**Hand-over after the visit: electric rubber-track carrier chassis**

The customer is a start-up that builds robots for tree nurseries. They have the robot and its software but nothing to carry it. They want a bare electric chassis on two rubber tracks, with an open deck. Their first machines must be with growers this season, and what sits on the deck will change from grower to grower. A person will drive it from a wired hand control until their own controls are ready. They expect 60 a year.

What they need:

- 700 kg payload, on a load bed that spreads it over the deck. There is no set hole pattern, because each bed will differ.
- No more than 2.0 m long and 1.3 m wide over everything, to pass between the beds and through the gates.
- Deck no higher than 600 mm, for loading by hand. At least 120 mm clear under the hull.
- No more than 600 kg empty, for their trailer, with lashing points at both ends.
- 48 V supply and 4 kW of drive in all.
- At least 3 km/h on the level, laden.
- Climbs 20 degrees laden, and stands there with the power off.
- Turns on the spot on the concrete of the packing yard, laden.
- One hour of laden, level driving on a charge.
- Works in rain, mud and grit. Stones will get into the tracks.
- A stop within the driver's reach and another on the machine. No single short circuit or stuck contact may set it moving.
- A grower can reset the track tension with hand tools, and can tow a dead machine home.

They steer by running the tracks at different speeds, and they are happy with that. Everything else is open.

## Design

## Loads at the brief's limits

Laden, the machine may weigh 600 + 700 = 1300 kg, or 12.75 kN. I take 0.08 for rolling resistance, 0.7 for rubber on concrete and 3 g for bumps.

- Slope: 12.75 × (sin 20° + 0.08 cos 20°) = 5.3 kN, both tracks together.
- Turn on the spot: the ground resists with friction × weight × contact length / 4, so the track's proportions decide it.

## Track proportions and main choices

A stock track, 180 wide with 45 links of 72 mm, avoids a mould. Six wheel stations 195 apart give 975 mm of contact, and the tracks run 985 apart.

Each track then needs 0.7 × 12.75 × 975 / (4 × 985) + 0.08 × 12.75 / 2 = 2.7 kN to turn. A nine-tooth sprocket has a pitch radius of 103 mm, so that is 280 N m. The slope takes 274 N m.

| Choice | Taken | Alternative | Why it loses |
|---|---|---|---|
| Contact length | 6 stations, 975 mm | 7 stations, 1170 mm | The turn needs 326 N m, above the drive's rating |
| Drive | Worm gearbox, motor lengthwise | Motor and gearbox in line with the sprocket | 225 motor + 52 brake + a gearbox no longer than the worm's 130, twice, is 814 mm in a 760 mm hull frame |
| Wheels | Fixed axles | Sprung axles | Twelve more pivots to seal against mud, for little gain at walking pace |
| Tensioner | Screw and preloaded spring | Screw alone | A stone carried into the sprocket finds no give |

## Torque from motor to sprocket

Each side has a 2 kW motor: 12.7 N m at 1500 rpm × 30 × 0.78 = 297 N m. From rest the worm is poorer, about 0.49, but 1.75 times the current still gives 327 N m. Both exceed 280.

With its field weakened to 2800 rpm, the motor drives the track at 0.648 m × 93.3 rpm = 3.6 km/h. It still has 297 × 1500 / 2800 = 159 N m there, and level travel takes 53.

The spring-applied brake holds 10 × 30 = 300 N m at the sprocket. A 20 degree slope asks 225.

At the running peak of 521 N m the track pulls 5.05 kN. Where the shaft steps down to 35 mm, 53.5 mm inboard of the sprocket's middle, that gives 64 MPa in bending and 62 in shear, before the keyway's effect. A stone that takes up the whole recoil loads the shaft with 9.9 kN, or 126 MPa in bending; it needs a fatigue sum at step and keyway before release. Two 6208 bearings take the pull in a housing screwed to a 12 mm plate in the hull. The gear motor hangs on the shaft, and a torque arm with a rubber bush holds it, so the frame cannot strain the gearbox.

## Stones and track tension

At the drive's peak in reverse, the two runs push the idler along its slide with 5.05 × (1 + cos 42°) = 8.8 kN. A laden turn gives 4.7 kN.

The spring is fitted at 211 mm from 254 free, at 153 N/mm: 6.6 kN. It stays still in a turn, yields to a stone, and reaches 9.6 kN after 20 mm. An M20 screw moves the idler 15 mm out and 45 mm back.

## Deck, hull and side frames

The deck is 60 x 40 x 3 tube laid flat, which keeps it low. With half the payload at the middle of the longest span, an inner rail sees 3.43 kN × 407.5 / 4 = 350 N m, or 51 MPa, and 152 MPa at 3 g. S235 yields at 235.

Five 60 x 60 x 4 beams carry each side frame. Even if the two that run right across took it all, 3 g would put 9.6 kN on each of their ends, 132.5 mm from the posts' middle: 97 MPa at the battery clamps' holes. The axle beams unbolt from hangers, so the wheels come away as a set.

A strap down to a trailer pulls at a slant, across an eye bolt's flat ring, which eye bolts aren't made for. So each end has two lugs of 15 mm plate, whose tongues go right through the end rail and are welded to both its walls. If the trailer brakes at 0.8 g, 600 kg pulls with 4.7 kN on two straps. At 45 degrees both downward and sideways each strap gets 4.7 kN, and its ratchet adds about 3. I take 10 kN. Straight across the lug that is 10 × 34 = 340 N m, or 302 MPa, at worst 338 with the pull 27 degrees below that, and S355 yields at 355. Straight down it bends the end rail with 10 × 80 = 800 N m, or 117 MPa, and twists it at 51.

## How the pieces are made

| Pieces | Material | Process at 60 machines a year | What it asks of the shape |
|---|---|---|---|
| Deck, hull and side-frame tubes | S235 | Sawn, some drilled or milled, end rails slotted by laser, jig-welded | Few sections, straight cuts |
| Floor, end plates, tray | S235 | Laser, some folded | 3 mm sheet |
| Side walls, torque arms, lashing lugs | S355 | Laser, drilled | Flat outlines |
| Axle and idler bosses | S355 | Turned, welded, then reamed | Stock left in the bore |
| Road wheels (1440 a year), idler discs, bearing housings | Ductile iron | Sand-cast, turned | Draft, even walls |
| Axles, shafts, hubs, tension screws | C45 | Turned; bearing and seal seats ground | Reliefs at threads and seats |
| Sprockets | C45 | Laser, milled, induction-hardened | Flat plate |

Tracks, motors, gearboxes, brakes, controllers, batteries, bearings, seals, springs and the hand control's case are bought.

## Power, wiring and stopping

Four 12 V, 45 Ah sealed lead batteries stand between the drives, 6 mm from each motor flange. Current runs through a 150 A fuse, isolator and contactor to two controllers set to 50 A each. Each cable enters the switchgear box through a sealing grommet of its own, and the hand control's tether through a gland. The hand control is a sealed die-cast case with sealed switches, because a folded box, open on one side, would let rain onto their contacts.

Both stop buttons lie in one chain; breaking it drops the contactor and both brakes. Each drive switch must close two poles before its side runs, so one shorted or stuck contact cannot start it.

## Assembly and service

1. Weld and coat the frame.
2. Bolt up the axle beams with their wheels; slide in the tensioners; hang the controllers on the hull walls.
3. Lower the gear motors through the deck; push in the shafts from outside.
4. Fit the sprockets, and lever the tracks on with the idlers drawn back.
5. Fit the switchgear, slide the batteries in from behind, wire up and close the ends.

To tow, take out six bolts a sprocket. Each sprocket then turns on its greased spigot, kept by an end washer. Nothing brakes the machine then, so it needs a rigid tow bar, coupled from before the bolts come out until they are back in, and good for the slope's 5.3 kN with the jerks of starting and stopping on top.

## Check against the brief

| Target | Verdict |
|---|---|
| 700 kg | Met by calculation for a spread load; not for a point load on one cross member. The welds' fatigue life has yet to be calculated |
| 2.0 x 1.3 m | Met: 1760 x 1165 |
| Deck 600, clearance 120 | Met: 503 and 140 |
| 600 kg | Met: specified at 489. The pieces add up to about 515, so weigh the first |
| Lashing | Met by calculation: two welded plate lugs at each end, good for 10 kN each. The first machine's are still to be pull-tested at that load. Not for lifting |
| 48 V, 4 kW | Met: 4 × 12 V and 2 × 2 kW |
| 3 km/h | Met: 3.6 |
| 20 degrees, and hold | Climbing to be tested: 274 of 297 N m on firm ground, and soft ground drags more. Holding met by calculation: 300 against 225 |
| Turn on concrete | To be tested: 280 of 297 N m at a friction of 0.7, and rough concrete may grip harder |
| One hour | To be tested: 1.02 kN × 1 m/s at about 65% overall is 33 A from 45 Ah, less what lead loses at that rate |
| Rain, mud, grit | Missed in part: bearings, switchgear box and hand control are sealed, but the hull is open above and has vents in front. The hull needs a sheet cover and a splash guard behind the vents, and its cooling worked out again |
| Stones in the tracks | To be tested: the idler gives 20 mm. What a stone that needs more does to track and shaft is an open sum |
| Stops, single fault | Missed in part: the circuit provides for both, except that a stuck brake relay leaves one side of a parked machine to its worm's friction. Each brake needs a second relay in series. The rest is to be tested |
| Tension, towing | Tension met with hand tools: a 30 mm spanner for the locknut, 13 mm for the screw. Towing missed: on a slope it isn't safe yet. The rigid bar is to pull on both lugs of one end; its length, its joint to the grower's tractor and its strength against jerks have still to be worked out |
| First machines this season | Not shown: ask the suppliers' lead times |

These weak spots stay open:

- Unsprung wheels ride hard: ask the customer what jolts their robot stands.
- With the idler fully slack, only about 4 mm separates its discs from the first road wheels, so the machine must not be driven slack. The slide needs a mark that shows it.
- The battery clamps' bolts come out upward, so a closed bed and the hull cover have to come off first. The growers must say if that suits them.

A bed could crush a red lead that stood above the deck, and start a fire. So the red leads run at least 15 mm below its top, tied to its rails, and the tether leaves the hull under the rear rail instead of over the deck.

I have still to add the tow bar, the hull cover, the splash guard, the slides' marks and the brakes' second relays: the model that follows has none of them, and I won't release it until it has them all.

design.py (build123d, millimetres) builds the pieces and their assembly, and ends with product, the parts list, where each made piece names the folder of its shop programs. Its other words: bodies: what moves as one, the first standing still; joins: how the copies of a body hold; joints: a tree, each at 0 in the pose drawn; stops: copies that meet at the end of a range; couples: gears, screws, belts and cables; rolls: how it runs on the floor; springs: their two ends; cables: drawn only; order: each copy with the way it comes from, and how far; show: about six seconds of the product at work; along: threaded on before the wire is fixed; carries: the load of its use; yearly: how many are made in a year; spec: the ratings, loads, sizes and flows of such a product; drives: what moves each axis; tools: tool points with their payload. Part 1 of 3:

FILE: design.py
"""Electric rubber-track carrier chassis, 1760 x 1165 x 503, for 700 kg. The idlers and the slotted plate are at the front, -y."""

from collections import namedtuple
from math import acos, atan2, cos, dist, hypot, pi, radians, sin, tan, tau

from build123d import *


Section = namedtuple("Section", "w h wall r")
Cut = namedtuple("Cut", "section length start end", defaults=(0, 0))  # length on the centre line, and the two mitres
Holder = namedtuple("Holder", "screws studs")  # a fuse holder's two spacings
SIDES = (-1, 1)
BOTTOM = (Align.CENTER, Align.CENTER, Align.MIN)
TOP = (Align.CENTER, Align.CENTER, Align.MAX)
PITCH = {3: 0.5, 4: 0.7, 5: 0.8, 6: 1, 8: 1.25, 10: 1.5, 12: 1.75, 16: 2, 20: 2.5}  # ISO metric coarse
CLEAR = {3: 3.4, 4: 4.5, 5: 5.5, 6: 6.6, 8: 9, 10: 11, 12: 13.5}
LEAD_IN = 0.5
N7, H7, K5, G6, SEAL_OVERSIZE = -0.02, 0.02, 0.01, -0.02, 0.2  # turning bores, standing bores, turning shafts, fixed axles, seal cases
RIVET_NUT = {5: (7, 11), 6: (9, 13), 8: (11, 15)}  # hole, length as set
STUD, STUD_L = 5, 15  # self-clinching


def slope(angle):
    return tan(radians(angle))


def circle_of(count, diameter, start=0):
    return [(diameter / 2 * cos(a), diameter / 2 * sin(a)) for a in (radians(start) + k * tau / count for k in range(count))]


def grid_of(across, along, x=0, y=0):
    return [(x + i * across / 2, y + j * along / 2) for i in SIDES for j in SIDES]


# ---------------------------------------------------------------- stock
DECK_TUBE = Section(60, 40, 3, 4)
POST_TUBE = Section(40, 40, 3, 4)
HULL_TUBE = Section(30, 40, 3, 4)
CROSS_TUBE = Section(60, 60, 4, 6)
BEAM_TUBE = Section(80, 60, 4, 6)
GUIDE_TUBE = Section(70, 70, 4, 6)
SLIDE_TUBE = Section(60, 60, 4, 8)  # its seam lies underneath
SLEEVE_D, SLEEVE_BORE, SLEEVE_HOLE, WELD_CHAMFER = 20, 14, 20.2, 2  # wherever a bolt crosses a tube
SHEET = 3

# ---------------------------------------------------------------- deck
LENGTH, WIDTH, HEIGHT, CLEARANCE = 1760, 1165, 503, 140
NOSE_W, NOSE_ANGLE = 800, 23
BAY_W = 640  # between the inner rails
CROSS_MEMBER_Y = (-40, 150)
REAR_TIE_Y = 555
LASHING_X, LASHING_L, LASHING_T, LASHING_TONGUE, LASHING_HOLE, LASHING_PLAY = 270, 54, 15, 30, 20, 0.2  # close to the inner rails, good for 10 kN each
DECK_L = LENGTH - 2 * LASHING_L
DECK_Z = HEIGHT - DECK_TUBE.h / 2
DECK_UNDER = HEIGHT - DECK_TUBE.h
HULL_X = BAY_W / 2 + DECK_TUBE.w  # outer face of the hull frame
END_RAIL_Y = (DECK_L - DECK_TUBE.w) / 2
NOSE_MITRE, SHOULDER_MITRE = NOSE_ANGLE / 2, (90 - NOSE_ANGLE) / 2
NOSE_CORNER = (NOSE_W / 2 - DECK_TUBE.w / 2 * slope(NOSE_MITRE), -END_RAIL_Y)
REAR_CORNER = ((WIDTH - DECK_TUBE.w) / 2, END_RAIL_Y)
SHOULDER = (REAR_CORNER[0], -END_RAIL_Y + (REAR_CORNER[0] - NOSE_CORNER[0]) * slope(NOSE_ANGLE))
FRONT_RAIL = Cut(DECK_TUBE, 2 * NOSE_CORNER[0], NOSE_MITRE, -NOSE_MITRE)
DIAGONAL = Cut(DECK_TUBE, dist(NOSE_CORNER, SHOULDER), NOSE_MITRE, -SHOULDER_MITRE)
SIDE_RAIL = Cut(DECK_TUBE, dist(SHOULDER, REAR_CORNER), SHOULDER_MITRE, -45)
REAR_RAIL = Cut(DECK_TUBE, 2 * REAR_CORNER[0], 45, -45)
INNER_RAIL = Cut(DECK_TUBE, DECK_L - 2 * DECK_TUBE.w)
CROSS_MEMBER = Cut(DECK_TUBE, BAY_W)
DECK_TIE = Cut(DECK_TUBE, WIDTH / 2 - DECK_TUBE.w - HULL_X)
CENTRE_BAR = Cut(DECK_TUBE, END_RAIL_Y - CROSS_MEMBER_Y[1] - DECK_TUBE.w)

# ---------------------------------------------------------------- track and running gear
TRACK_W, TRACK_PITCH, TRACK_LINKS = 180, 72, 45  # stock size 180 x 72 x 45
TRACK_X = (WIDTH - TRACK_W) / 2
LANE, CARCASS, TREAD = 5, 17, 30  # wheel lanes inside the cords; carcass and lugs outside them
SQUEEZE = 0.5  # the wheels press into the rubber
SAG, SAG_R = 14, 8000  # the top run hangs free
WINDOW_W, WINDOW_L = 28, 43
CORE_D, CORE_SINK = 26, 7  # the steel cores that the sprocket drives
HORN_H, HORN_W, HORN_FOOT, HORN_TIP, HORN_LEAN = 24, 30, 34, 14, 7  # they guide between the wheels with 3 to spare a side
LUG_ROWS = ((15, -7, 20), (25, -7, 31), (46, -6, 31), (62, 5, 29), (90, 8, 22))  # across, ahead, height
LUG_FOOT, LUG_LAND, LUG_ROOT = 58, 30, 9
WHEEL_D, WHEEL_COUNT, WHEEL_PITCH, FIRST_WHEEL_Y = 150, 6, 195, -475
WHEEL_Z = TREAD + LANE + WHEEL_D / 2
WHEEL_Y = [FIRST_WHEEL_Y + k * WHEEL_PITCH for k in range(WHEEL_COUNT)]
HANGER_Y = [y + WHEEL_PITCH / 2 for y in WHEEL_Y[:-1]]
GEAR_Y = (WHEEL_Y[0] + WHEEL_Y[-1]) / 2
SPROCKET_D, SPROCKET_TEETH, SPROCKET_T, GULLET_R, TOOTH_R = 212.1, 9, 20, 28, 4
SPROCKET_Y, SPROCKET_Z = 612, 292
SPROCKET_BOLTS = circle_of(6, 85)
CORD_R = TRACK_PITCH * SPROCKET_TEETH / tau
ROOT_R = CORD_R - CORE_SINK - CORE_D / 2
IDLER_D = 206

# ---------------------------------------------------------------- hull
FLOOR_Z = CLEARANCE + SHEET
RAIL_TOP = FLOOR_Z + HULL_TUBE.w
BEAM_TOP = RAIL_TOP + CROSS_TUBE.h
BEAM_Z = RAIL_TOP + CROSS_TUBE.h / 2
POST_X = HULL_X - POST_TUBE.w / 2
FRONT_Y, FRONT_RAKE = -580, 37  # foot of the front plate
REAR_Y, REAR_RAKE = 715, 19
CROSS_BEAM_Y = HANGER_Y[1::2]
OUTRIGGER_Y = HANGER_Y[::2]
POST_Y = (-540, *(y + (CROSS_TUBE.w + POST_TUBE.w) / 2 for y in CROSS_BEAM_Y))
FLOOR_TIE_Y = (-450, 680)
DRAIN_Y, DRAIN_L, DRAIN_W = 595, 120, 20
PLATE_W, PLATE_R, FRONT_PLATE_H, REAR_PLATE_H = 770, 3, 396, 282
VENT_L, VENT_W, VENT_ROWS, VENT_PITCH, VENT_FIRST, VENT_GAP = 270, 20, 6, 50, 58, 44
FRONT_SCREWS = grid_of(740, 352, y=200)
REAR_SCREWS = grid_of(2 * POST_X, 230, y=140)


def front_y(z, depth=0):
    """Where the front face of the hull frame, or a plane that far behind it, lies at height z."""
    return FRONT_Y - (z - FLOOR_Z) * slope(FRONT_RAKE) + depth / cos(radians(FRONT_RAKE))


def rear_y(z, depth=0):
    return REAR_Y + (z - FLOOR_Z) * slope(REAR_RAKE) - depth / cos(radians(REAR_RAKE))


RAIL_Z = FLOOR_Z + HULL_TUBE.w / 2
FLOOR_RAIL = Cut(HULL_TUBE, rear_y(RAIL_Z, HULL_TUBE.w) - front_y(RAIL_Z, HULL_TUBE.w), -FRONT_RAKE, REAR_RAKE)
FLOOR_TIE = Cut(HULL_TUBE, 2 * (HULL_X - HULL_TUBE.h))
FRONT_POST = Cut(HULL_TUBE, (DECK_UNDER - FLOOR_Z) / cos(radians(FRONT_RAKE)), -FRONT_RAKE, -FRONT_RAKE)
REAR_POST = Cut(HULL_TUBE, (DECK_UNDER - FLOOR_Z) / cos(radians(REAR_RAKE)), -REAR_RAKE, -REAR_RAKE)
POST = Cut(POST_TUBE, DECK_UNDER - RAIL_TOP)
CROSS_BEAM = Cut(CROSS_TUBE, 2 * TRACK_X - BEAM_TUBE.w)
OUTRIGGER = Cut(CROSS_TUBE, CROSS_BEAM.length / 2 - HULL_X + HULL_TUBE.h)
SIDE_BEAM, SIDE_BEAM_Y = Cut(BEAM_TUBE, 1010), 5
AXLE_BEAM = Cut(BEAM_TUBE, 1045)
BEAM_CAP_INSET = 2
BEAM_WINDOW = CROSS_TUBE.w + 1
HANGER_W, HANGER_T, HANGER_TOP = 50, 6, 225
HANGER_FOOT = WHEEL_Z - BEAM_TUBE.h / 2 + 4  # they end above the axle beam's smooth underside, on which the horns of a lifted track skid
BEAM_BOLT = 12

# ---------------------------------------------------------------- wheel hubs, z outward from the wheel's back
WHEEL_GAP = 96  # between the two wheels of a station
RIM_W, RIM_T, RIM_BREAK = 26, 7, 2
HUB_D, HUB_L, HUB_STEP = 72, 31, 2
SPOKES, SPOKE_W, SPOKE_AT_HUB, SPOKE_AT_RIM, WINDOW_LEDGE, WINDOW_R = 5, 15, 23, 17, 0.5, 5
IDLER_WEB, IDLER_RIM_T = 9, 10
IDLER_BOSS_D, IDLER_LIP, IDLER_PANEL, IDLER_BEVEL = 94, 8, 1.5, 4
DRAFT, CAST_R = 2, 3
WHEEL_BEARING = (25, 52, 20.6)  # 3205-2RS: bore, outside, width
WHEEL_SEAL = (30, 45, 7)  # DIN 3760
SEAL_RING = (25, 30, 16)  # IR 25 x 30 x 16: the seal's hardened land, and the spacer from boss to bearing
WHEEL_NUT = (20, 32, 6, 1)  # KM4: thread, outside, width, pitch
WHEEL_SEAT, SEAL_SEAT = WHEEL_BEARING[1] + N7, 8
BEARING_TOP = SEAL_SEAT + WHEEL_BEARING[2]
CAP_D, CAP_T, CAP_DOME_D, CAP_H, CAP_DOME_R, CAP_ROOM_D, CAP_ROOM_H = 71, 4, 52, 11, 3, 45, 7
CAP_SPIGOT_D, CAP_SPIGOT_L = WHEEL_BEARING[1] - 0.2, HUB_L - BEARING_TOP - 0.2  # the flange closes before the spigot meets the bearing
CAP_SCREWS, CAP_SCREW, CAP_TAP = circle_of(3, 62, 90), 4, 10
BOSS_D, BOSS_HOLE, BOSS_L, BOSS_COLLAR_D = 38, 38.2, BEAM_TUBE.w, 42  # welded in, then reamed; the two locknuts clamp the axle in it
AXLE_D, AXLE_BORE = WHEEL_BEARING[0] + G6, WHEEL_BEARING[0]
WHEEL_BEARING_AT = WHEEL_GAP / 2 + SEAL_SEAT
AXLE_SEAT_END, AXLE_END = WHEEL_BEARING_AT + 20, WHEEL_BEARING_AT + 28
AXLE_RELIEF = (18.4, 2)  # diameter, width

# ---------------------------------------------------------------- tensioner
GUIDE = Cut(GUIDE_TUBE, 240)
GUIDE_FRONT = SIDE_BEAM_Y - SIDE_BEAM.length / 2
THRUST_Y = GUIDE_FRONT + GUIDE.length
THRUST_W, THRUST_T, THRUST_BORE = 66, 10, 21
NIPPLE, NIPPLE_AT = 6, (19, -19)  # screw, nut and slide run in lithium grease, which is renewed here
IDLER_Z = BEAM_TOP + GUIDE_TUBE.h / 2
SLIDE = Cut(SLIDE_TUBE, 335)
SLIDE_NOSE = 35  # ahead of the idler's axle
TAKE_UP, SLACKEN = 15, 45
STOP_Y, STOP_W, STOP_L, STOP_T, STOP_SCREW = -432, 44, 25, 12, 10
SIGHT_Y, SIGHT_L, SIGHT_W, SIGHT_R = -382, 56, 40, 6  # opening in the housing's top
BLOCK_W, BLOCK_R, BLOCK_L, NUT_INSET = 49, 5, 24, 10  # tension nut and spring seat pass the slide's least bore, 50.6
NUT_W = 50.4  # across its keepers, so that both heads stay in their slots in the slide's widest bore
SEAM_R, SEAM_RELIEF = 10, 2  # the scallop of nut and seat over the slide's weld bead
# The spring gives 6.6 kN as fitted and 9.6 at the end of the recoil. A laden turn puts 5 kN on the idler, and the drive's peak 9.
RECOIL, SPRING_D, SPRING_BORE, SPRING_FITTED, SPRING_FREE, SPRING_RATE = 20, 49, 26, 211, 254, 153  # ISO 10243, 50 x 254
SPIGOT_D, SPIGOT_L = 25, 5
KEEPER, KEEPER_L, KEEPER_HEAD, KEEPER_BORE, KEEPER_SINK, SEAT_PIN = 8, 10, 13, 13.2, 3, 12  # the keepers' sunk heads run in the slide's slots
TENSION_THREAD, TENSION_L, TENSION_RELIEF = 20, 125, (16, 6)
COLLAR_D, COLLAR_T, STEM_D, STEM_L, SQUARE, SQUARE_L = 32, 8, 20, 24, 13, 13
KEEPER_PLAY, STOP_PLAY = 0.5, 3

# ---------------------------------------------------------------- drive; x measured from the middle of the hull
DRIVE_X = 218
# 297 N m a sprocket and 521 for seconds, 327 of it from rest; a laden turn on concrete takes 250 to 280. The field is weakened for 3.6 km/h.
MOTOR_WATTS, MOTOR_RPM, MOTOR_TOP_RPM, OVERLOAD, EFFICIENCY = 2000, 1500, 2800, 1.75, 0.78
RATIO, WORM_OFFSET, WORM_REACH = 30, 90, 130  # NMRV090
GEARBOX_W, GEARBOX_HALF, GEARBOX_TOP, OUTPUT_L, OUTPUT_D = 130, 103, 135, 140, 50
GEARBOX_HOLES, DRIVE_BOLT = circle_of(8, 130), 10  # NMRV090 face
DRIVE_BOLTS, COVER_SCREWS = GEARBOX_HOLES[1::2], GEARBOX_HOLES[::4]
FLANGE_D, FLANGE_T, PILOT_D, PILOT_L, MOTOR_BOLTS = 200, 12, 130, 3.5, circle_of(4, 165, 45)  # IEC 90 B5
MOTOR_D, MOTOR_L, MOTOR_SHAFT, MOTOR_SHAFT_L, MOTOR_TAIL = 140, 225, 24, 50, 20
TERMINAL_BOX, TERMINAL_BOX_AT, TERMINAL_BOX_TOP = (104, 85), 118, 116
BRAKE_D, BRAKE_L, BRAKE_SCREWS = 128, 52, circle_of(3, 112, 90)
MOTOR_Y, MOTOR_Z = SPROCKET_Y - WORM_REACH, SPROCKET_Z + WORM_OFFSET
DRIVE_PLATE_T, DRIVE_PLATE_FRONT = 12, 490
SHAFT_BEARING = (40, 80, 18)  # 6208-2RS C3
SHAFT_SEAL = (50, 80, 8)  # DIN 3760
SHAFT_NUT = (40, 58, 9, 1.5)  # KM8
HOUSING_SEAT, SHAFT_SEAT, END_FLOAT = SHAFT_BEARING[1] + H7, SHAFT_BEARING[0] + K5, 0.4  # the outer rings slide in their seats
HOUSING_D, HOUSING_FLANGE_D, HOUSING_FLANGE_T, HOUSING_WAIST = 100, 156, 18, 72
HOUSING_IN, HOUSING_OUT, HOUSING_PILOT = -84, 70, 99.7  # from the hull frame's face
OUTPUT_IN, OUTPUT_OUT = (DRIVE_X + end * OUTPUT_L / 2 - HULL_X for end in SIDES)  # the hollow output is clamped between end washer and locknut
INNER_BEARING_AT, OUTER_BEARING_AT = OUTPUT_OUT + SHAFT_NUT[2], 42
WALL_HOLE = HOUSING_FLANGE_D + 8
SHAFT_D, SHAFT_COLLAR, SHAFT_FIT = 35, 48, 0.03
SHAFT_IN, SHAFT_OUT = OUTPUT_IN + 1, 115
SHAFT_THREAD_L, SHAFT_RELIEF = SHAFT_NUT[2] - 0.5, (37.6, 3)
KEY_W, KEY_H, KEY_SEAT, KEYWAY_TO = 10, 8, 5, 20.8  # DIN 6885 for 35
GEARBOX_KEY, HUB_KEY = (DRIVE_X - HULL_X, 80), (88, 50)  # middle, length
SPROCKET_AT = TRACK_X - SPROCKET_T / 2 - HULL_X
HUB_AT = OUTER_BEARING_AT + SHAFT_BEARING[2]
HUB_FACE = SPROCKET_AT - HUB_AT
HUB_FLANGE_D, HUB_FLANGE_T, HUB_SPIGOT_D, HUB_SPIGOT_L, SPROCKET_BORE = 108, 15, 54.75, 15, 55
END_WASHER_D, END_WASHER_T, END_SCREW, END_TAP = 62, 8, 10, 24
# To tow a dead machine the sprockets' bolts are taken out: each then turns on its greased spigot, kept by the end washer in this recess.
SPROCKET_RECESS_D, SPROCKET_RECESS, SPROCKET_RECESS_R = END_WASHER_D + 1, SPROCKET_T - HUB_SPIGOT_L + 0.5, 0.5
# The gear motor hangs on the shaft alone. An arm takes its torque through a rubber bush to a post in the rear outrigger.
ARM_T, ARM_RING_D, ARM_BORE, ARM_W, ARM_BLEND = 10, 156, 70, 60, 20
BUSH_D, BUSH_L, BUSH_CORE_D, BUSH_CORE_L, BUSH_OVERSIZE = 40, 25, 24, 28, 0.05
ARM_POST_W, ARM_POST_R, ARM_POST_L, ARM_BOLT, ARM_TAP = 50, 2, 65, 16, 32
ARM_X, ARM_Y, ARM_Z = DRIVE_X + GEARBOX_W / 2, OUTRIGGER_Y[-1], RAIL_TOP + CROSS_TUBE.wall + ARM_POST_W / 2
ARM_EYE = (ARM_Y - SPROCKET_Y, ARM_Z - SPROCKET_Z)

# ---------------------------------------------------------------- electrics
BATTERY, BATTERY_COUNT, BATTERY_FRONT, POLE_X, POLE_H = (224, 120, 175), 4, 212, 88, 12  # 6-EVF-45
BATTERY_PLAY, BUFFER_D = 1.5, 14  # side play and rubber buffers take up the cases' scatter
BATTERY_Y = [BATTERY_FRONT + (k + 0.5) * BATTERY[1] for k in range(BATTERY_COUNT)]
TRAY_W, TRAY_H, TRAY_FRONT, TRAY_REAR, BEND_R = BATTERY[0] + 2 * (SHEET + BATTERY_PLAY), 65, -205, 712, 3
TRAY_Z, TRAY_LOW = BEAM_TOP + SHEET, 36  # its sides are lower beside the batteries and the gearboxes' end screws
TRAY_FOOT, TRAY_FOOT_Y = Cut(CROSS_TUBE, 200), 690
# The bars are drawn down until they meet the buffers; their sponge pads then press on every case, high or low.
CLAMP_X, CLAMP_W, CLAMP_T, CLAMP_BOLT, CLAMP_END, PAD_T, PAD_SQUEEZE = 50, 30, 15, 8, 14, 10, 4
CLAMP_BORE, CLAMP_SINK = 15, 10.5  # for the bolts' heads
CLAMP_SPAN, CLAMP_MIDDLE = BATTERY_COUNT * BATTERY[1] + BUFFER_D, sum(BATTERY_Y) / BATTERY_COUNT
CLAMP_Y = [CLAMP_MIDDLE + end * CLAMP_SPAN / 2 for end in SIDES]
CLAMP_BOLTS = [(side * CLAMP_X, y) for side in SIDES for y in CLAMP_Y]
LID_T, LID_R, LID_FRONT, LID_REAR, LID_LIP, LID_PLAY = 2, 2, -94, 190, 24, 1.5
LID_Y, LID_Z = (LID_FRONT + LID_REAR) / 2, BEAM_TOP + TRAY_H + LID_R  # underside
LID_SCREW_Y, LID_SCREW_DROP = (-74, 170), 14
BULKHEAD_SPAN, BULKHEAD_PLAY, GASKET_W, GASKET_T = 264, 0.25, 10, 3  # seal-welded into the tray; the lid squeezes its gasket to 2
CONVERTER, CONVERTER_Y, CONVERTER_LID = (230, 170, 48), 100, 3
CONVERTER_SCREWS = grid_of(190, 130)
ANL, MIDI = Holder(90, 61), Holder(60, 30)
MAIN_FUSE_Y, CHARGE_FUSE_Y, CONVERTER_FUSE_AT = 510, 640, (50, 140)
CONTACTOR_AT, CONTACTOR_SCREWS = (-40, 117), ((0, -42), (0, 42))
BOARD, BOARD_Y, BOARD_SCREWS, STANDOFF_L = (150, 100, 1.6), -25, [(x, side * 45) for x in (-70, 0, 70) for side in SIDES], 12
BOARD_Z = BEAM_TOP + STANDOFF_L
BOARD_PLUGS = {"supply": (-54, 34), "contactor": (-36, 42), "precharge": (-18, 37), "tether": (35, 42), "stop": (-67, 25),
               "left brake": (-67, 5), "right brake": (67, 5), "left controller": (-67, -22), "right controller": (67, -22)}
# Each cable has a sealing grommet of its own, given by side, y and z; the thin ones lie in line with their plugs.
GROMMET, SMALL_GROMMET, GLAND_HOLE = (20, 9), (12, 5), 12.2  # hole, bore
POWER_Z, PLUG_Z, POWER_Y, SUPPLY_Y = 262, 251, (95, 140), 68
GROMMETS = [(-1, SUPPLY_Y, POWER_Z), (-1, POWER_Y[1], POWER_Z), *((side, POWER_Y[0], POWER_Z) for side in SIDES)]
SMALL_GROMMETS = [(1, POWER_Y[1], POWER_Z), *((SIDES[x > 0], BOARD_Y + y, PLUG_Z) for x, y in BOARD_PLUGS.values() if abs(x) > BOARD[0] / 2 - 10)]
TETHER_IN = (1, SUPPLY_Y, PLUG_Z)  # here a gland grips the tether
CONTROLLER, CONTROLLER_AT, CONTROLLER_SLOT, CONTROLLER_SLOT_L = (270, 135, 45), (75, 366), (286, 32), 22  # four slots in each foot: span, pitch
CONTROLLER_SCREWS = grid_of(CONTROLLER_SLOT[0], 3 * CONTROLLER_SLOT[1])
CONTROLLER_PANEL, CONTROLLER_STEP, CONTROLLER_END_T, CONTROLLER_FOOT = 96, 7, 2, (16, 125, 3)
CONTROLLER_PORTS = {"hall": -115, "U": -80, "V": -50, "W": -20, "plus": 30, "minus": 60, "signal": 110}
PORT_DROP, PORT_H = 80, 40
STOP_BUTTON_AT, ISOLATOR_AT, SOCKET_AT = (150, 245), (0, 230), (-150, 245)  # on the rear plate
PANEL_THREAD, ISOLATOR_THREAD, PANEL_DEPTH, STOP_TRAVEL = 22, 50, 28, 4
STOP_BUTTON_HOLE, ISOLATOR_HOLE, SOCKET_HOLE = PANEL_THREAD + 0.5, ISOLATOR_THREAD + 0.5, PANEL_THREAD + 0.5
HAND_BOX, HAND_T, HAND_R = (125, 80, 57), 3, 6  # stock size
HAND_AT, HAND_TURN = (0, 740), 0
HAND_SCREW, HAND_TAP, GLAND_Z = 4, 12, 16
HAND_SCREWS = grid_of(HAND_BOX[0] - 2 * HAND_R, HAND_BOX[1] - 2 * HAND_R)
TOGGLE_X, TOGGLE_HOLE, TOGGLE_THROW, TOGGLE_PIVOT = 32, 6.2, 12, 3
KNOB_D, KNOB_H, KNOB_TURN = 14, 5, 135  # the speed knob, between the switches
HAND_STOP_THREAD, HAND_STOP_HOLE, HAND_STOP_TRAVEL = 16, 16.2, 3  # the driver's emergency stop, beside the gland


# ---------------------------------------------------------------- the track's path
def track_path(idler_y):
    """The cords round sprocket, sag, idler and end road wheels: (centre, radius, angle on, angle off) for each, anticlockwise in y and z."""
    idler, wheel = IDLER_D / 2 + LANE, WHEEL_D / 2 + LANE
    rise = (SPROCKET_Z + CORD_R - IDLER_Z - idler) / (SPROCKET_Y - idler_y)
    sag = ((SPROCKET_Y + idler_y) / 2 - SAG_R * rise, (SPROCKET_Z + CORD_R + IDLER_Z + idler) / 2 - SAG + SAG_R * cos(rise))
    wheels = [(sag, -SAG_R), ((idler_y, IDLER_Z), idler), ((WHEEL_Y[0], WHEEL_Z), wheel), ((WHEEL_Y[-1], WHEEL_Z), wheel), ((SPROCKET_Y, SPROCKET_Z), CORD_R)]
    off = [atan2(b[1] - a[1], b[0] - a[0]) - acos((ra - rb) / dist(a, b)) for (a, ra), (b, rb) in zip(wheels, wheels[1:] + wheels[:1])]
    return [(centre, r, off[k - 1], off[k - 1] + (off[k] - off[k - 1]) % tau - tau * (r < 0)) for k, (centre, r) in enumerate(wheels)]


def on_wheel(centre, r, angle):
    return (centre[0] + r * cos(angle), centre[1] + r * sin(angle))


def track_runs(path):
    """Length of each wrap, and of the straight that follows it."""
    return [(r * (off - on), dist(on_wheel(c, r, off), on_wheel(*after[:3]))) for (c, r, on, off), after in zip(path, path[1:] + path[:1])]


def tensioned_idler():
    y = WHEEL_Y[0] - WHEEL_D
    for _ in range(20):
        y -= (TRACK_LINKS * TRACK_PITCH - sum(map(sum, track_runs(track_path(y))))) / 2
    return y


IDLER_Y = tensioned_idler()
PATH = track_path(IDLER_Y)
SLIDE_Y = IDLER_Y - SLIDE_NOSE + SLIDE.length / 2
NUT_AT = SLIDE.length / 2 - NUT_INSET - BLOCK_L / 2  # along the slide, from its middle
SEAT_AT = NUT_AT - BLOCK_L - SPRING_FITTED


def on_track(s):
    """The cords at s from the sprocket's rearmost point: x across, y along the track, z outward."""
    runs = track_runs(PATH)
    s = (s + sum(map(sum, runs[:-1])) + CORD_R * (-PATH[-1][2] % tau)) % (TRACK_LINKS * TRACK_PITCH)
    for (centre, r, on, off), (wrap, straight) in zip(PATH, runs):
        if s <= wrap + straight:
            angle = on + min(s, wrap) / r
            return Plane((0, *on_wheel(centre, r, angle)), (-1, 0, 0), (0, cos(angle), sin(angle))).location * Pos(0, max(s - wrap, 0), 0)
        s -= wrap + straight


def track_outline(out):
    with BuildSketch(Plane.YZ) as outline:
        with BuildLine():
            for (c, r, on, off), (c2, r2, on2, _) in zip(PATH, PATH[1:] + PATH[:1]):
                ThreePointArc(*(on_wheel(c, r + out, a) for a in (on, (on + off) / 2, off)))
                Line(on_wheel(c, r + out, off), on_wheel(c2, r2 + out, on2))
        make_face()
    return outline.sketch


# ---------------------------------------------------------------- features that many pieces share
def tube(cut):
    """A length of hollow section along x, mitred in the x-y plane."""
    w, h, wall, r = cut.section
    with BuildPart() as part:
        with BuildSketch(Plane.YZ):
            RectangleRounded(w, h, r)
            RectangleRounded(w - 2 * wall, h - 2 * wall, r - wall, mode=Mode.SUBTRACT)
        extrude(amount=cut.length / 2 + w, both=True)
        for way, mitre in ((-1, cut.start), (1, cut.end)):
            split(bisect_by=Plane((way * cut.length / 2, 0, 0), z_dir=(way, -way * slope(mitre), 0)), keep=Keep.BOTTOM)
    return part.part


def turned(*outline):
    """A body of revolution about z, from its (radius, z) corners."""
    with BuildPart() as part:
        with BuildSketch(Plane.XZ):
            Polygon(*outline, align=None)
        revolve(axis=Axis.Z)
    return part.part


def plain_ring(bore, outside, width):
    return turned((bore / 2, 0), (outside / 2, 0), (outside / 2, width), (bore / 2, width))


def sleeve(length, outside=SLEEVE_D, inside=SLEEVE_BORE):
    """It keeps a bolt from crushing a tube; the welds fill its chamfers and are dressed flush."""
    bore, r = inside / 2, outside / 2
    return turned((bore, 0), (r - WELD_CHAMFER, 0), (r, WELD_CHAMFER), (r, length - WELD_CHAMFER), (r - WELD_CHAMFER, length), (bore, length))


def drill_depth(thread, depth):
    return depth + 3 * PITCH[thread]


def tapped_hole(thread, depth):
    """The room of a blind tapped hole, down from z = 0."""
    core, floor = (thread - PITCH[thread]) / 2, -drill_depth(thread, depth)
    return turned((0, 0), (thread / 2, 0), (thread / 2, -depth), (core, -depth), (core, floor), (0, floor - core / slope(59)))


def folded(width, depth, thickness, radius, legs=(True, True)):
    """The section of a channel or an angle: its back lies on y = 0, its legs rise to depth."""
    with BuildSketch() as section:
        for inset, mode in ((0, Mode.ADD), (thickness, Mode.SUBTRACT)):
            left, right = (way * (width / 2 - inset if leg else width) for way, leg in zip(SIDES, legs))
            with Locations(((left + right) / 2, inset + depth)):
                RectangleRounded(right - left, 2 * depth, radius + thickness - inset, mode=mode)
        Rectangle(width, depth, align=(Align.CENTER, Align.MIN), mode=Mode.INTERSECT)
    return section.sketch


# ---------------------------------------------------------------- deck
def end_rail(cut):
    with BuildPart() as part:
        add(tube(cut))
        with BuildSketch(Plane.XZ):
            with GridLocations(2 * LASHING_X, 0, 2, 1):
                Rectangle(LASHING_T + LASHING_PLAY, LASHING_TONGUE + LASHING_PLAY)
        extrude(amount=DECK_TUBE.w, both=True, mode=Mode.SUBTRACT)
    return part.part


def make_front_rail():
    return end_rail(FRONT_RAIL)


def make_rear_rail():
    return end_rail(REAR_RAIL)


def make_lashing_lug():
    """x = 0 is the end rail's outer face; the tongue goes through the rail and is welded to both its walls."""
    with BuildPart() as part:
        with BuildSketch():
            Rectangle(DECK_TUBE.w, LASHING_TONGUE, align=(Align.MAX, Align.CENTER))
            Rectangle(LASHING_L - DECK_TUBE.h / 2, DECK_TUBE.h, align=(Align.MIN, Align.CENTER))
            with Locations((LASHING_L - DECK_TUBE.h / 2, 0)):
                Circle(DECK_TUBE.h / 2)
                Circle(LASHING_HOLE / 2, mode=Mode.SUBTRACT)
        extrude(amount=LASHING_T / 2, both=True)
    return part.part


def make_deck_diagonal():
    return tube(DIAGONAL)


def make_side_rail():
    return tube(SIDE_RAIL)


def make_inner_rail():
    return tube(INNER_RAIL)


def make_cross_member():
    return tube(CROSS_MEMBER)


def make_deck_tie():
    return tube(DECK_TIE)


def make_centre_bar():
    return tube(CENTRE_BAR)


# ---------------------------------------------------------------- hull
def make_floor_rail():
    return tube(FLOOR_RAIL)


def make_floor_tie():
    return tube(FLOOR_TIE)


def make_post():
    return tube(POST)


def post_holes(cut, screws, side):
    """The end plate's screws on a raked post's outer face, as (x, z) of the post."""
    foot = -cut.length / 2 - HULL_TUBE.w / 2 * slope(cut.start)
    return [(foot + up, -side * (across - POST_X)) for across, up in screws if across > 0]


def raked_post(cut, holes):
    with BuildPart() as part:
        add(tube(cut))
        with BuildSketch(Plane.XZ.offset(HULL_TUBE.w / 2)):
            with Locations(*holes):
                Circle(RIVET_NUT[6][0] / 2)
        extrude(amount=-HULL_TUBE.wall, mode=Mode.SUBTRACT)
    return part.part


def make_left_front_post():
    return raked_post(FRONT_POST, post_holes(FRONT_POST, FRONT_SCREWS, -1))


def make_right_front_post():
    return raked_post(FRONT_POST, post_holes(FRONT_POST, FRONT_SCREWS, 1))


def make_rear_post():
    return raked_post(REAR_POST, post_holes(REAR_POST, REAR_SCREWS, 1))


def tray_bearer(cut, bolt_y):
    with BuildPart() as part:
        add(tube(cut))
        with Locations(*((side * CLAMP_X, bolt_y, CROSS_TUBE.h / 2) for side in SIDES)):
            Hole(RIVET_NUT[CLAMP_BOLT][0] / 2, CROSS_TUBE.wall)
    return part.part


def make_cross_beam():
    return tray_bearer(CROSS_BEAM, CLAMP_Y[0] - CROSS_BEAM_Y[1])


def make_tray_foot():
    return tray_bearer(TRAY_FOOT, CLAMP_Y[1] - TRAY_FOOT_Y)


def make_outrigger():
    return tube(OUTRIGGER)


def make_floor():
    with BuildPart() as part:
        with BuildSketch():
            with Locations((0, (FRONT_Y + REAR_Y) / 2)):
                Rectangle(2 * HULL_X, REAR_Y - FRONT_Y)
            with Locations(*((side * DRIVE_X, DRAIN_Y) for side in SIDES)):
                SlotOverall(DRAIN_L, DRAIN_W, mode=Mode.SUBTRACT)
        extrude(amount=SHEET)
    return part.part


WALL_STUDS = [(CONTROLLER_AT[0] + u, CONTROLLER_AT[1] + v) for u, v in CONTROLLER_SCREWS]


def side_wall_outline():
    with BuildSketch() as outline:
        Polygon((front_y(CLEARANCE), CLEARANCE), (rear_y(CLEARANCE), CLEARANCE), (rear_y(DECK_UNDER), DECK_UNDER), (front_y(DECK_UNDER), DECK_UNDER), align=None)
        with Locations(*((y, BEAM_TOP - BEAM_WINDOW / 2) for y in HANGER_Y)):
            RectangleRounded(BEAM_WINDOW, BEAM_WINDOW, CROSS_TUBE.r, mode=Mode.SUBTRACT)
        with Locations((SPROCKET_Y, SPROCKET_Z)):
            Circle(WALL_HOLE / 2, mode=Mode.SUBTRACT)
    return outline.sketch


def make_side_wall():
    with BuildPart() as part:
        extrude(side_wall_outline(), amount=SHEET)
        with Locations(*WALL_STUDS):
            Hole(STUD / 2)
    return part.part


def drive_plate_outline(bore):
    """About the sprocket's axis; it fills the hull frame's rear corner."""
    with BuildSketch() as outline:
        corners = [(DRIVE_PLATE_FRONT, RAIL_TOP), (rear_y(RAIL_TOP, HULL_TUBE.w), RAIL_TOP), (rear_y(DECK_UNDER, HULL_TUBE.w), DECK_UNDER), (DRIVE_PLATE_FRONT, DECK_UNDER)]
        Polygon(*((y - SPROCKET_Y, z - SPROCKET_Z) for y, z in corners), align=None)
        Circle(bore / 2, mode=Mode.SUBTRACT)
    return outline.sketch


def make_drive_plate():
    with BuildPart() as part:
        extrude(drive_plate_outline(HOUSING_D), amount=DRIVE_PLATE_T)
        with Locations(*DRIVE_BOLTS):
            Hole(DRIVE_BOLT / 2)
    return part.part


def make_arm_post():
    """z = 0 is the face that the bush is bolted to."""
    with BuildPart() as part:
        with BuildSketch():
            RectangleRounded(ARM_POST_W, ARM_POST_W, ARM_POST_R)
        extrude(amount=-ARM_POST_L)
        add(tapped_hole(ARM_BOLT, ARM_TAP), mode=Mode.SUBTRACT)
    return part.part


def make_front_plate():
    with BuildPart() as part:
        with BuildSketch():
            RectangleRounded(PLATE_W, FRONT_PLATE_H, PLATE_R, align=(Align.CENTER, Align.MIN))
            with Locations((0, VENT_FIRST)):
                with GridLocations(VENT_L + VENT_GAP, VENT_PITCH, 2, VENT_ROWS, align=(Align.CENTER, Align.MIN)):
                    SlotOverall(VENT_L, VENT_W, mode=Mode.SUBTRACT)
            with Locations(*FRONT_SCREWS):
                Circle(CLEAR[6] / 2, mode=Mode.SUBTRACT)
        extrude(amount=SHEET)
    return part.part


def make_rear_plate():
    with BuildPart() as part:
        with BuildSketch():
            RectangleRounded(PLATE_W, REAR_PLATE_H, PLATE_R, align=(Align.CENTER, Align.MIN))
            with Locations(*REAR_SCREWS):
                Circle(CLEAR[6] / 2, mode=Mode.SUBTRACT)
            for at, hole in ((STOP_BUTTON_AT, STOP_BUTTON_HOLE), (ISOLATOR_AT, ISOLATOR_HOLE), (SOCKET_AT, SOCKET_HOLE)):
                with Locations(at):
                    Circle(hole / 2, mode=Mode.SUBTRACT)
        extrude(amount=SHEET)
    return part.part


# ---------------------------------------------------------------- side frames
def make_side_beam():
    return tube(SIDE_BEAM)


def make_beam_cap():
    with BuildPart() as part:
        with BuildSketch():
            RectangleRounded(BEAM_TUBE.w - 2 * BEAM_CAP_INSET, BEAM_TUBE.h - 2 * BEAM_CAP_INSET, BEAM_TUBE.r - BEAM_CAP_INSET)
        extrude(amount=SHEET)
    return part.part


def hanger(top):
    """A flat bar, about its bolt."""
    with BuildPart() as part:
        with BuildSketch():
            with Locations((0, HANGER_FOOT - WHEEL_Z)):
                Rectangle(HANGER_W, top - HANGER_FOOT, align=(Align.CENTER, Align.MIN))
            Circle(CLEAR[BEAM_BOLT] / 2, mode=Mode.SUBTRACT)
        extrude(amount=HANGER_T)
    return part.part


def make_outer_hanger():
    return hanger(HANGER_TOP)


def make_inner_hanger():
    return hanger(RAIL_TOP)


def make_axle_beam():
    with BuildPart() as part:
        add(tube(AXLE_BEAM))
        with BuildSketch(Plane.XZ):
            with GridLocations(WHEEL_PITCH, 0, WHEEL_COUNT, 1):
                Circle(BOSS_HOLE / 2)
            with GridLocations(WHEEL_PITCH, 0, WHEEL_COUNT - 1, 1):
                Circle(SLEEVE_HOLE / 2)
        extrude(amount=BEAM_TUBE.w, both=True, mode=Mode.SUBTRACT)
    return part.part


def make_beam_sleeve():
    return sleeve(BEAM_TUBE.w)


def make_axle_boss():
    return sleeve(BOSS_L, BOSS_D, AXLE_BORE)


BOSS_COLLAR_AT = (BOSS_L + SLIDE_TUBE.w) / 2


def make_idler_boss():
    """Its collar stops against the slide, which centres it."""
    bore, r, collar = AXLE_BORE / 2, BOSS_D / 2, BOSS_COLLAR_D / 2
    return turned((bore, 0), (r - 1, 0), (r, 1), (r, BOSS_COLLAR_AT), (collar, BOSS_COLLAR_AT), (collar, BOSS_L), (bore, BOSS_L))


def make_axle():
    thread, seat, relief = WHEEL_NUT[0] / 2, AXLE_D / 2, AXLE_RELIEF[0] / 2
    end = [(seat, AXLE_SEAT_END - LEAD_IN), (seat - LEAD_IN, AXLE_SEAT_END), (relief, AXLE_SEAT_END), (relief, AXLE_SEAT_END + AXLE_RELIEF[1]),
           (thread, AXLE_SEAT_END + AXLE_RELIEF[1]), (thread, AXLE_END - 0.8), (thread - 0.8, AXLE_END), (0, AXLE_END)]
    return turned(*((r, -z) for r, z in reversed(end)), *end)


# ---------------------------------------------------------------- wheels
def wheel_blank(diameter):
    """Rim, hub and seats, as road wheel and idler disc share them."""
    rim, hub, seat, seal = diameter / 2, HUB_D / 2, WHEEL_SEAT / 2, WHEEL_SEAL[1] / 2
    with BuildPart() as part:
        add(turned((seal + LEAD_IN, 0), (rim - RIM_BREAK, 0), (rim, RIM_BREAK), (rim, RIM_W - RIM_BREAK), (rim - RIM_BREAK, RIM_W), (hub, RIM_W), (hub, HUB_L - LEAD_IN),
                   (hub - LEAD_IN, HUB_L), (seat + LEAD_IN, HUB_L), (seat, HUB_L - LEAD_IN), (seat, SEAL_SEAT), (seal, SEAL_SEAT), (seal, LEAD_IN)))
        with Locations(*((x, y, HUB_L) for x, y in CAP_SCREWS)):
            add(tapped_hole(CAP_SCREW, CAP_TAP), mode=Mode.SUBTRACT)
    return part.part


def dish(inner, outer, inner_floor, outer_floor, mouth):
    """A cast hollow between hub and rim; its walls open with draft toward the mouth."""
    with BuildPart() as part:
        with BuildSketch(Plane.XZ) as section:
            Polygon((inner, inner_floor), (outer, outer_floor), (outer + abs(mouth - outer_floor) * slope(DRAFT), mouth), (inner - abs(mouth - inner_floor) * slope(DRAFT), mouth), align=None)
            fillet([v for v in section.vertices() if abs(v.Y - mouth) > 1], CAST_R)
        revolve(axis=Axis.Z)
    return part.part


def wheel_dish():
    return dish(HUB_D / 2 + HUB_STEP, WHEEL_D / 2 - RIM_T, SPOKE_AT_HUB, SPOKE_AT_RIM, HUB_L + 5)


def spoke_window():
    """The opening between two spokes, drafted from the wheel's back."""
    with BuildPart() as part:
        for z in (-5, RIM_W + 5):
            grow = (z - RIM_W) * slope(DRAFT)
            with BuildSketch(Plane.XY.offset(z)) as opening:
                Circle(WHEEL_D / 2 - RIM_T - WINDOW_LEDGE + grow)
                Circle(HUB_D / 2 + HUB_STEP + WINDOW_LEDGE - grow, mode=Mode.SUBTRACT)
                apex = (SPOKE_W / 2 - grow) / sin(pi / SPOKES)
                Polygon((apex, 0), (apex + WHEEL_D, -WHEEL_D * tan(pi / SPOKES)), (apex + WHEEL_D, WHEEL_D * tan(pi / SPOKES)), align=None, mode=Mode.INTERSECT)
                fillet(opening.vertices(), WINDOW_R + grow)
        loft(ruled=True)
    return part.part


def make_road_wheel():
    with BuildPart() as part:
        add(wheel_blank(WHEEL_D))
        add(wheel_dish(), mode=Mode.SUBTRACT)
        with PolarLocations(0, SPOKES, start_angle=-90):
            add(spoke_window(), mode=Mode.SUBTRACT)
    return part.part


IDLER_FACE = ((IDLER_D / 2 - IDLER_LIP, RIM_W), (IDLER_D / 2 - IDLER_LIP - IDLER_BEVEL, RIM_W - IDLER_PANEL), (IDLER_BOSS_D / 2 + IDLER_BEVEL, RIM_W - IDLER_PANEL), (IDLER_BOSS_D / 2, RIM_W))


def idler_dish():
    return dish(HUB_D / 2, IDLER_D / 2 - IDLER_RIM_T, RIM_W - IDLER_WEB, RIM_W - IDLER_WEB, -5)


def make_idler_disc():
    with BuildPart() as part:
        add(wheel_blank(IDLER_D))
        add(idler_dish(), mode=Mode.SUBTRACT)
        add(turned(*IDLER_FACE), mode=Mode.SUBTRACT)
    return part.part


def make_hub_cap():
    spigot, room, flange, dome = CAP_SPIGOT_D / 2, CAP_ROOM_D / 2, CAP_D / 2, CAP_DOME_D / 2
    with BuildPart() as part:
        with BuildSketch(Plane.XZ) as section:
            Polygon((0, CAP_ROOM_H), (room, CAP_ROOM_H), (room, -CAP_SPIGOT_L), (spigot - LEAD_IN, -CAP_SPIGOT_L), (spigot, LEAD_IN - CAP_SPIGOT_L), (spigot, 0), (flange, 0),
                    (flange, CAP_T - LEAD_IN), (flange - LEAD_IN, CAP_T), (dome, CAP_T), (dome, CAP_H), (0, CAP_H), align=None)
            fillet(section.vertices().group_by(Axis.Y)[-1].sort_by(Axis.X)[-1], CAP_DOME_R)
        revolve(axis=Axis.Z)
        with Locations(*CAP_SCREWS):
            Hole(CLEAR[CAP_SCREW] / 2)
    return part.part


# ---------------------------------------------------------------- tensioner
STOP_AT, SIGHT_AT = (y - GUIDE_FRONT - GUIDE.length / 2 for y in (STOP_Y, SIGHT_Y))
STOP_SLOT = (STOP_Y - SLIDE_Y + (TAKE_UP - SLACKEN) / 2, TAKE_UP + SLACKEN + STOP_SCREW, STOP_SCREW + STOP_PLAY)  # middle, length, width
KEEPER_SLOT = (NUT_AT - RECOIL / 2, RECOIL + KEEPER_HEAD, KEEPER_HEAD + KEEPER_PLAY)
AXLE_AT = SLIDE_NOSE - SLIDE.length / 2


def make_tensioner_housing():
    with BuildPart() as part:
        add(tube(GUIDE))
        with Locations((STOP_AT, 0, GUIDE_TUBE.h / 2)):
            Hole(CLEAR[STOP_SCREW] / 2, GUIDE_TUBE.wall)
        with BuildSketch():
            with Locations((SIGHT_AT, 0)):
                RectangleRounded(SIGHT_L, SIGHT_W, SIGHT_R)
        extrude(amount=GUIDE_TUBE.h, mode=Mode.SUBTRACT)
    return part.part


def thrust_plate_outline():
    with BuildSketch() as outline:
        RectangleRounded(THRUST_W, THRUST_W, GUIDE_TUBE.wall)
        Circle(THRUST_BORE / 2, mode=Mode.SUBTRACT)
    return outline.sketch


def make_thrust_plate():
    with BuildPart() as part:
        extrude(thrust_plate_outline(), amount=THRUST_T)
        with Locations(NIPPLE_AT):
            Hole(NIPPLE / 2)
    return part.part


def make_stop_block():
    with BuildPart() as part:
        Box(STOP_W, STOP_L, STOP_T, align=BOTTOM)
        Hole(STOP_SCREW / 2)
    return part.part


def make_idler_slide():
    with BuildPart() as part:
        add(tube(SLIDE))
        with BuildSketch(Plane.XZ):
            with Locations((AXLE_AT, 0)):
                Circle(BOSS_HOLE / 2)
            with Locations((SEAT_AT, 0)):
                Circle(SEAT_PIN / 2)
            with Locations((KEEPER_SLOT[0], 0)):
                SlotOverall(*KEEPER_SLOT[1:])
        extrude(amount=SLIDE_TUBE.w, both=True, mode=Mode.SUBTRACT)
        with BuildSketch():
            with Locations((STOP_SLOT[0], 0)):
                SlotOverall(*STOP_SLOT[1:])
        extrude(amount=SLIDE_TUBE.h, mode=Mode.SUBTRACT)
    return part.part


def block_outline(width):
    with BuildSketch() as outline:
        RectangleRounded(width, BLOCK_W, BLOCK_R)
        with Locations((0, SEAM_RELIEF - SEAM_R - BLOCK_W / 2)):
            Circle(SEAM_R, mode=Mode.SUBTRACT)
    return outline.sketch


def slide_block(toward_spring, width):
    with BuildPart() as part:
        with BuildSketch(Plane.YZ):
            add(block_outline(width))
        extrude(amount=BLOCK_L / 2, both=True)
        with Locations(Plane((toward_spring * BLOCK_L / 2, 0, 0), z_dir=(toward_spring, 0, 0))):
            Cylinder(SPIGOT_D / 2, SPIGOT_L, align=BOTTOM)
    return part.part


def make_tension_nut():
    with BuildPart() as part:
        add(slide_block(-1, NUT_W))
        with Locations(Plane.YZ):
            Hole(TENSION_THREAD / 2)
        with Locations(*(Plane((0, side * NUT_W / 2, 0), z_dir=(0, side, 0)) for side in SIDES)):
            CounterBoreHole(KEEPER / 2, KEEPER_BORE / 2, KEEPER_SINK, NUT_W / 2)
    return part.part


def make_spring_seat():
    with BuildPart() as part:
        add(slide_block(1, BLOCK_W))
        with Locations(Plane.XZ):
            Hole(SEAT_PIN / 2)
    return part.part


def make_recoil_spring():
    return plain_ring(SPRING_BORE, SPRING_D, SPRING_FITTED)


def make_tension_screw():
    """z = 0 is the collar's thrust face; the long thread points to -z."""
    thread, relief, collar, stem = TENSION_THREAD / 2, TENSION_RELIEF[0] / 2, COLLAR_D / 2, STEM_D / 2
    neck, end = -COLLAR_T - TENSION_RELIEF[1], STEM_L + SQUARE_L
    with BuildPart() as part:
        add(turned((0, -TENSION_L), (thread - 2, -TENSION_L), (thread, 2 - TENSION_L), (thread, neck), (relief, neck), (relief, -COLLAR_T), (collar, -COLLAR_T),
                   (collar, 0), (stem, 0), (stem, STEM_L - 1.5), (stem - 1.5, STEM_L), (stem - 1.5, end - 1), (stem - 2.5, end), (0, end)))
        with BuildSketch(Plane.XY.offset(STEM_L)):
            Circle(collar)
            Rectangle(SQUARE, SQUARE, mode=Mode.SUBTRACT)
        extrude(amount=SQUARE_L, mode=Mode.SUBTRACT)
    return part.part


# ---------------------------------------------------------------- sprocket drive, z outward from the hull frame's face
SHAFT_SHOULDER = INNER_BEARING_AT + SHAFT_BEARING[2]
SHAFT_THREAD_END, SHAFT_GROOVE = INNER_BEARING_AT - SHAFT_THREAD_L, INNER_BEARING_AT + 2
SHAFT_SEAT_END = HUB_AT - 1
HOUSING_SHOULDER = SHAFT_SHOULDER + END_FLOAT


def make_bearing_housing():
    seat, waist, barrel, pilot, flange = HOUSING_SEAT / 2, HOUSING_WAIST / 2, HOUSING_D / 2, HOUSING_PILOT / 2, HOUSING_FLANGE_D / 2
    with BuildPart() as part:
        add(turned((seat + 1, HOUSING_IN), (pilot - 1, HOUSING_IN), (pilot, HOUSING_IN + 1), (pilot, 0), (flange - 1, 0), (flange, 1), (flange, HOUSING_FLANGE_T - 1),
                   (flange - 1, HOUSING_FLANGE_T), (barrel + 3, HOUSING_FLANGE_T), (barrel, HOUSING_FLANGE_T + 3), (barrel, HOUSING_OUT - 1), (barrel - 1, HOUSING_OUT), (seat + 1, HOUSING_OUT),
                   (seat, HOUSING_OUT - 1), (seat, OUTER_BEARING_AT), (waist, OUTER_BEARING_AT), (waist, HOUSING_SHOULDER), (seat, HOUSING_SHOULDER), (seat, HOUSING_IN + 1)))
        with Locations(*DRIVE_BOLTS):
            Hole(CLEAR[DRIVE_BOLT] / 2)
    return part.part

def make_sprocket_shaft():
    end, thread, seat, collar, relief = (SHAFT_D - SHAFT_FIT) / 2, SHAFT_NUT[0] / 2, SHAFT_SEAT / 2, SHAFT_COLLAR / 2, SHAFT_RELIEF[0] / 2
    with BuildPart() as part:
        add(turned((0, SHAFT_IN), (end - 1, SHAFT_IN), (end, SHAFT_IN + 1), (end, SHAFT_THREAD_END), (thread - 1, SHAFT_THREAD_END), (thread, SHAFT_THREAD_END + 1), (thread, SHAFT_GROOVE - SHAFT_RELIEF[1]),
                   (relief, SHAFT_GROOVE - SHAFT_RELIEF[1]), (relief, SHAFT_GROOVE), (seat, SHAFT_GROOVE), (seat, SHAFT_SHOULDER), (collar, SHAFT_SHOULDER), (collar, OUTER_BEARING_AT), (seat, OUTER_BEARING_AT),
                   (seat, SHAFT_SEAT_END - 1), (seat - 1, SHAFT_SEAT_END), (end, SHAFT_SEAT_END), (end, SHAFT_OUT - 1), (end - 1, SHAFT_OUT), (0, SHAFT_OUT)))
        with BuildSketch(Plane.YZ.offset(SHAFT_D / 2 - KEY_SEAT)):
            for middle, length in (GEARBOX_KEY, HUB_KEY):
                with Locations((0, middle)):
                    SlotOverall(length, KEY_W, rotation=90)
        extrude(amount=KEY_H, mode=Mode.SUBTRACT)
        with Locations(Plane.XY.offset(SHAFT_OUT), Plane.YX.offset(-SHAFT_IN)):
            add(tapped_hole(END_SCREW, END_TAP), mode=Mode.SUBTRACT)
    return part.part


def keyed_bore(bore, key, to):
    with BuildSketch() as section:
        Circle(bore / 2)
        Rectangle(to, key, align=(Align.MIN, Align.CENTER))
    return section.sketch


def make_sprocket_hub():
    bore, nose, flange, spigot = SHAFT_D / 2, SHAFT_SEAL[0] / 2, HUB_FLANGE_D / 2, HUB_SPIGOT_D / 2
    back, end = HUB_FACE - HUB_FLANGE_T, HUB_FACE + HUB_SPIGOT_L
    with BuildPart() as part:
        add(turned((bore + 1, 0), (nose - 1, 0), (nose, 1), (nose, back - 3), (nose + 3, back), (flange - 1, back), (flange, back + 1), (flange, HUB_FACE - 1), (flange - 1, HUB_FACE),
                   (spigot, HUB_FACE), (spigot, end - 1), (spigot - 1, end), (bore + 1, end), (bore, end - 1), (bore, 1)))
        extrude(keyed_bore(SHAFT_D - 2, KEY_W, KEYWAY_TO), amount=end, mode=Mode.SUBTRACT)
        with Locations(*SPROCKET_BOLTS):
            Hole(10 / 2)
    return part.part


def sprocket_outline(bore):
    with BuildSketch() as outline:
        Circle(SPROCKET_D / 2)
        with PolarLocations(ROOT_R + GULLET_R, SPROCKET_TEETH):
            Circle(GULLET_R, mode=Mode.SUBTRACT)
        fillet([v for v in outline.vertices() if hypot(v.X, v.Y) > SPROCKET_D / 2 - 0.1], TOOTH_R)
        Circle(bore / 2, mode=Mode.SUBTRACT)
    return outline.sketch


def make_sprocket():
    with BuildPart() as part:
        extrude(sprocket_outline(SPROCKET_BORE), amount=SPROCKET_T)
        with Locations(*SPROCKET_BOLTS):
            Hole(CLEAR[10] / 2)
        with Locations((0, 0, SPROCKET_T)):
            Hole(SPROCKET_RECESS_D / 2, SPROCKET_RECESS)
        floor = part.faces().filter_by(Plane.XY).sort_by(Axis.Z)[1]
        fillet(floor.outer_wire().edges(), SPROCKET_RECESS_R)
    return part.part


END_SINK_D = 22.4  # ISO 10642 M10


def make_end_washer():
    bore, outside, sink = CLEAR[END_SCREW] / 2, END_WASHER_D / 2, END_SINK_D / 2
    return turned((bore, 0), (outside, 0), (outside, END_WASHER_T - 1), (outside - 1, END_WASHER_T), (sink, END_WASHER_T), (bore, END_WASHER_T - sink + bore))


def torque_arm_outline(eye):
    """About the sprocket's axis."""
    with BuildSketch() as outline:
        Circle(ARM_RING_D / 2)
        SlotArc(Edge.make_line((0, 0), ARM_EYE), ARM_W)
        fillet([v for v in outline.vertices() if abs(hypot(v.X, v.Y) - ARM_RING_D / 2) < 0.1 and v.X < 0], ARM_BLEND)
        Circle(ARM_BORE / 2, mode=Mode.SUBTRACT)
        with Locations(ARM_EYE):
            Circle(eye / 2, mode=Mode.SUBTRACT)
    return outline.sketch


def make_torque_arm():
    with BuildPart() as part:
        extrude(torque_arm_outline(BUSH_D), amount=ARM_T)
        with Locations(*DRIVE_BOLTS):
            Hole(CLEAR[DRIVE_BOLT] / 2)
    return part.part


# ---------------------------------------------------------------- battery tray and switchgear box
BOARD_HOLES = [(x, BOARD_Y + y) for x, y in BOARD_SCREWS]
STANDOFF_D = 4.2
TRAY_STUDS = [(at[0] + x, at[1] + y) for at, holes in ((CONVERTER_FUSE_AT, [(end * MIDI.screws / 2, 0) for end in SIDES]), (CONTACTOR_AT, CONTACTOR_SCREWS)) for x, y in holes]
TRAY_WINDOW = RIVET_NUT[CLAMP_BOLT][0] + 2  # the rivet nuts are set through the tray
TRAY_STEP_END = LID_REAR + TRAY_H - TRAY_LOW
TRAY_ENTRIES = ((GROMMET[0], GROMMETS), (SMALL_GROMMET[0], SMALL_GROMMETS), (GLAND_HOLE, [TETHER_IN]))
LID_SCREWS = [(side, y, LID_Z - LID_SCREW_DROP) for side in SIDES for y in LID_SCREW_Y]
LID_W = TRAY_W + 2 * (LID_PLAY + LID_T)
LID_SKIRT_W = TRAY_W - 2 * (SHEET + BEND_R)


def make_battery_tray():
    with BuildPart() as part:
        with BuildSketch(Plane.XZ.offset(-TRAY_REAR)):
            add(folded(TRAY_W, TRAY_H, SHEET, BEND_R))
        extrude(amount=TRAY_REAR - TRAY_FRONT)
        with BuildSketch(Plane.YZ):
            Polygon((LID_REAR, TRAY_H), (TRAY_STEP_END, TRAY_LOW), (TRAY_REAR, TRAY_LOW), (TRAY_REAR, TRAY_H), align=None)
        extrude(amount=TRAY_W, both=True, mode=Mode.SUBTRACT)
        for holes, d in ((CLAMP_BOLTS, TRAY_WINDOW), (BOARD_HOLES, STANDOFF_D), (TRAY_STUDS, STUD)):
            with Locations(*holes):
                Hole(d / 2)
        for d, places in (*TRAY_ENTRIES, (RIVET_NUT[5][0], LID_SCREWS)):
            with Locations(*(Plane((side * TRAY_W / 2, y, z - BEAM_TOP), z_dir=(side, 0, 0)) for side, y, z in places)):
                Hole(d / 2, SHEET)
    return part.part


def make_bulkhead():
    with BuildPart() as part:
        with BuildSketch() as outline:
            Rectangle(TRAY_W - 2 * (SHEET + BULKHEAD_PLAY), TRAY_H - SHEET, align=(Align.CENTER, Align.MIN))
            fillet(outline.vertices().group_by(Axis.Y)[0], BEND_R)
        extrude(amount=SHEET)
    return part.part


def make_switchgear_lid():
    """Upside down, as it is folded: two lips outside the tray's sides, two skirts between them."""
    length = LID_REAR - LID_FRONT
    with BuildPart() as part:
        with BuildSketch(Plane.XZ):
            add(folded(LID_W, LID_LIP, LID_T, LID_R))
        extrude(amount=length / 2 - 2 * (LID_T + LID_R), both=True)
        with BuildSketch(Plane.YZ):
            add(folded(length, LID_LIP, LID_T, LID_R))
        extrude(amount=LID_SKIRT_W / 2, both=True)
        with Locations(*((x, LID_Y - CONVERTER_Y + y) for x, y in CONVERTER_SCREWS)):
            Hole(CLEAR[5] / 2)
        with BuildSketch(Plane.YZ):
            with Locations(*((LID_Y - y, LID_T + LID_SCREW_DROP) for y in LID_SCREW_Y)):
                Circle(CLEAR[5] / 2)
        extrude(amount=LID_W, both=True, mode=Mode.SUBTRACT)
    return part.part
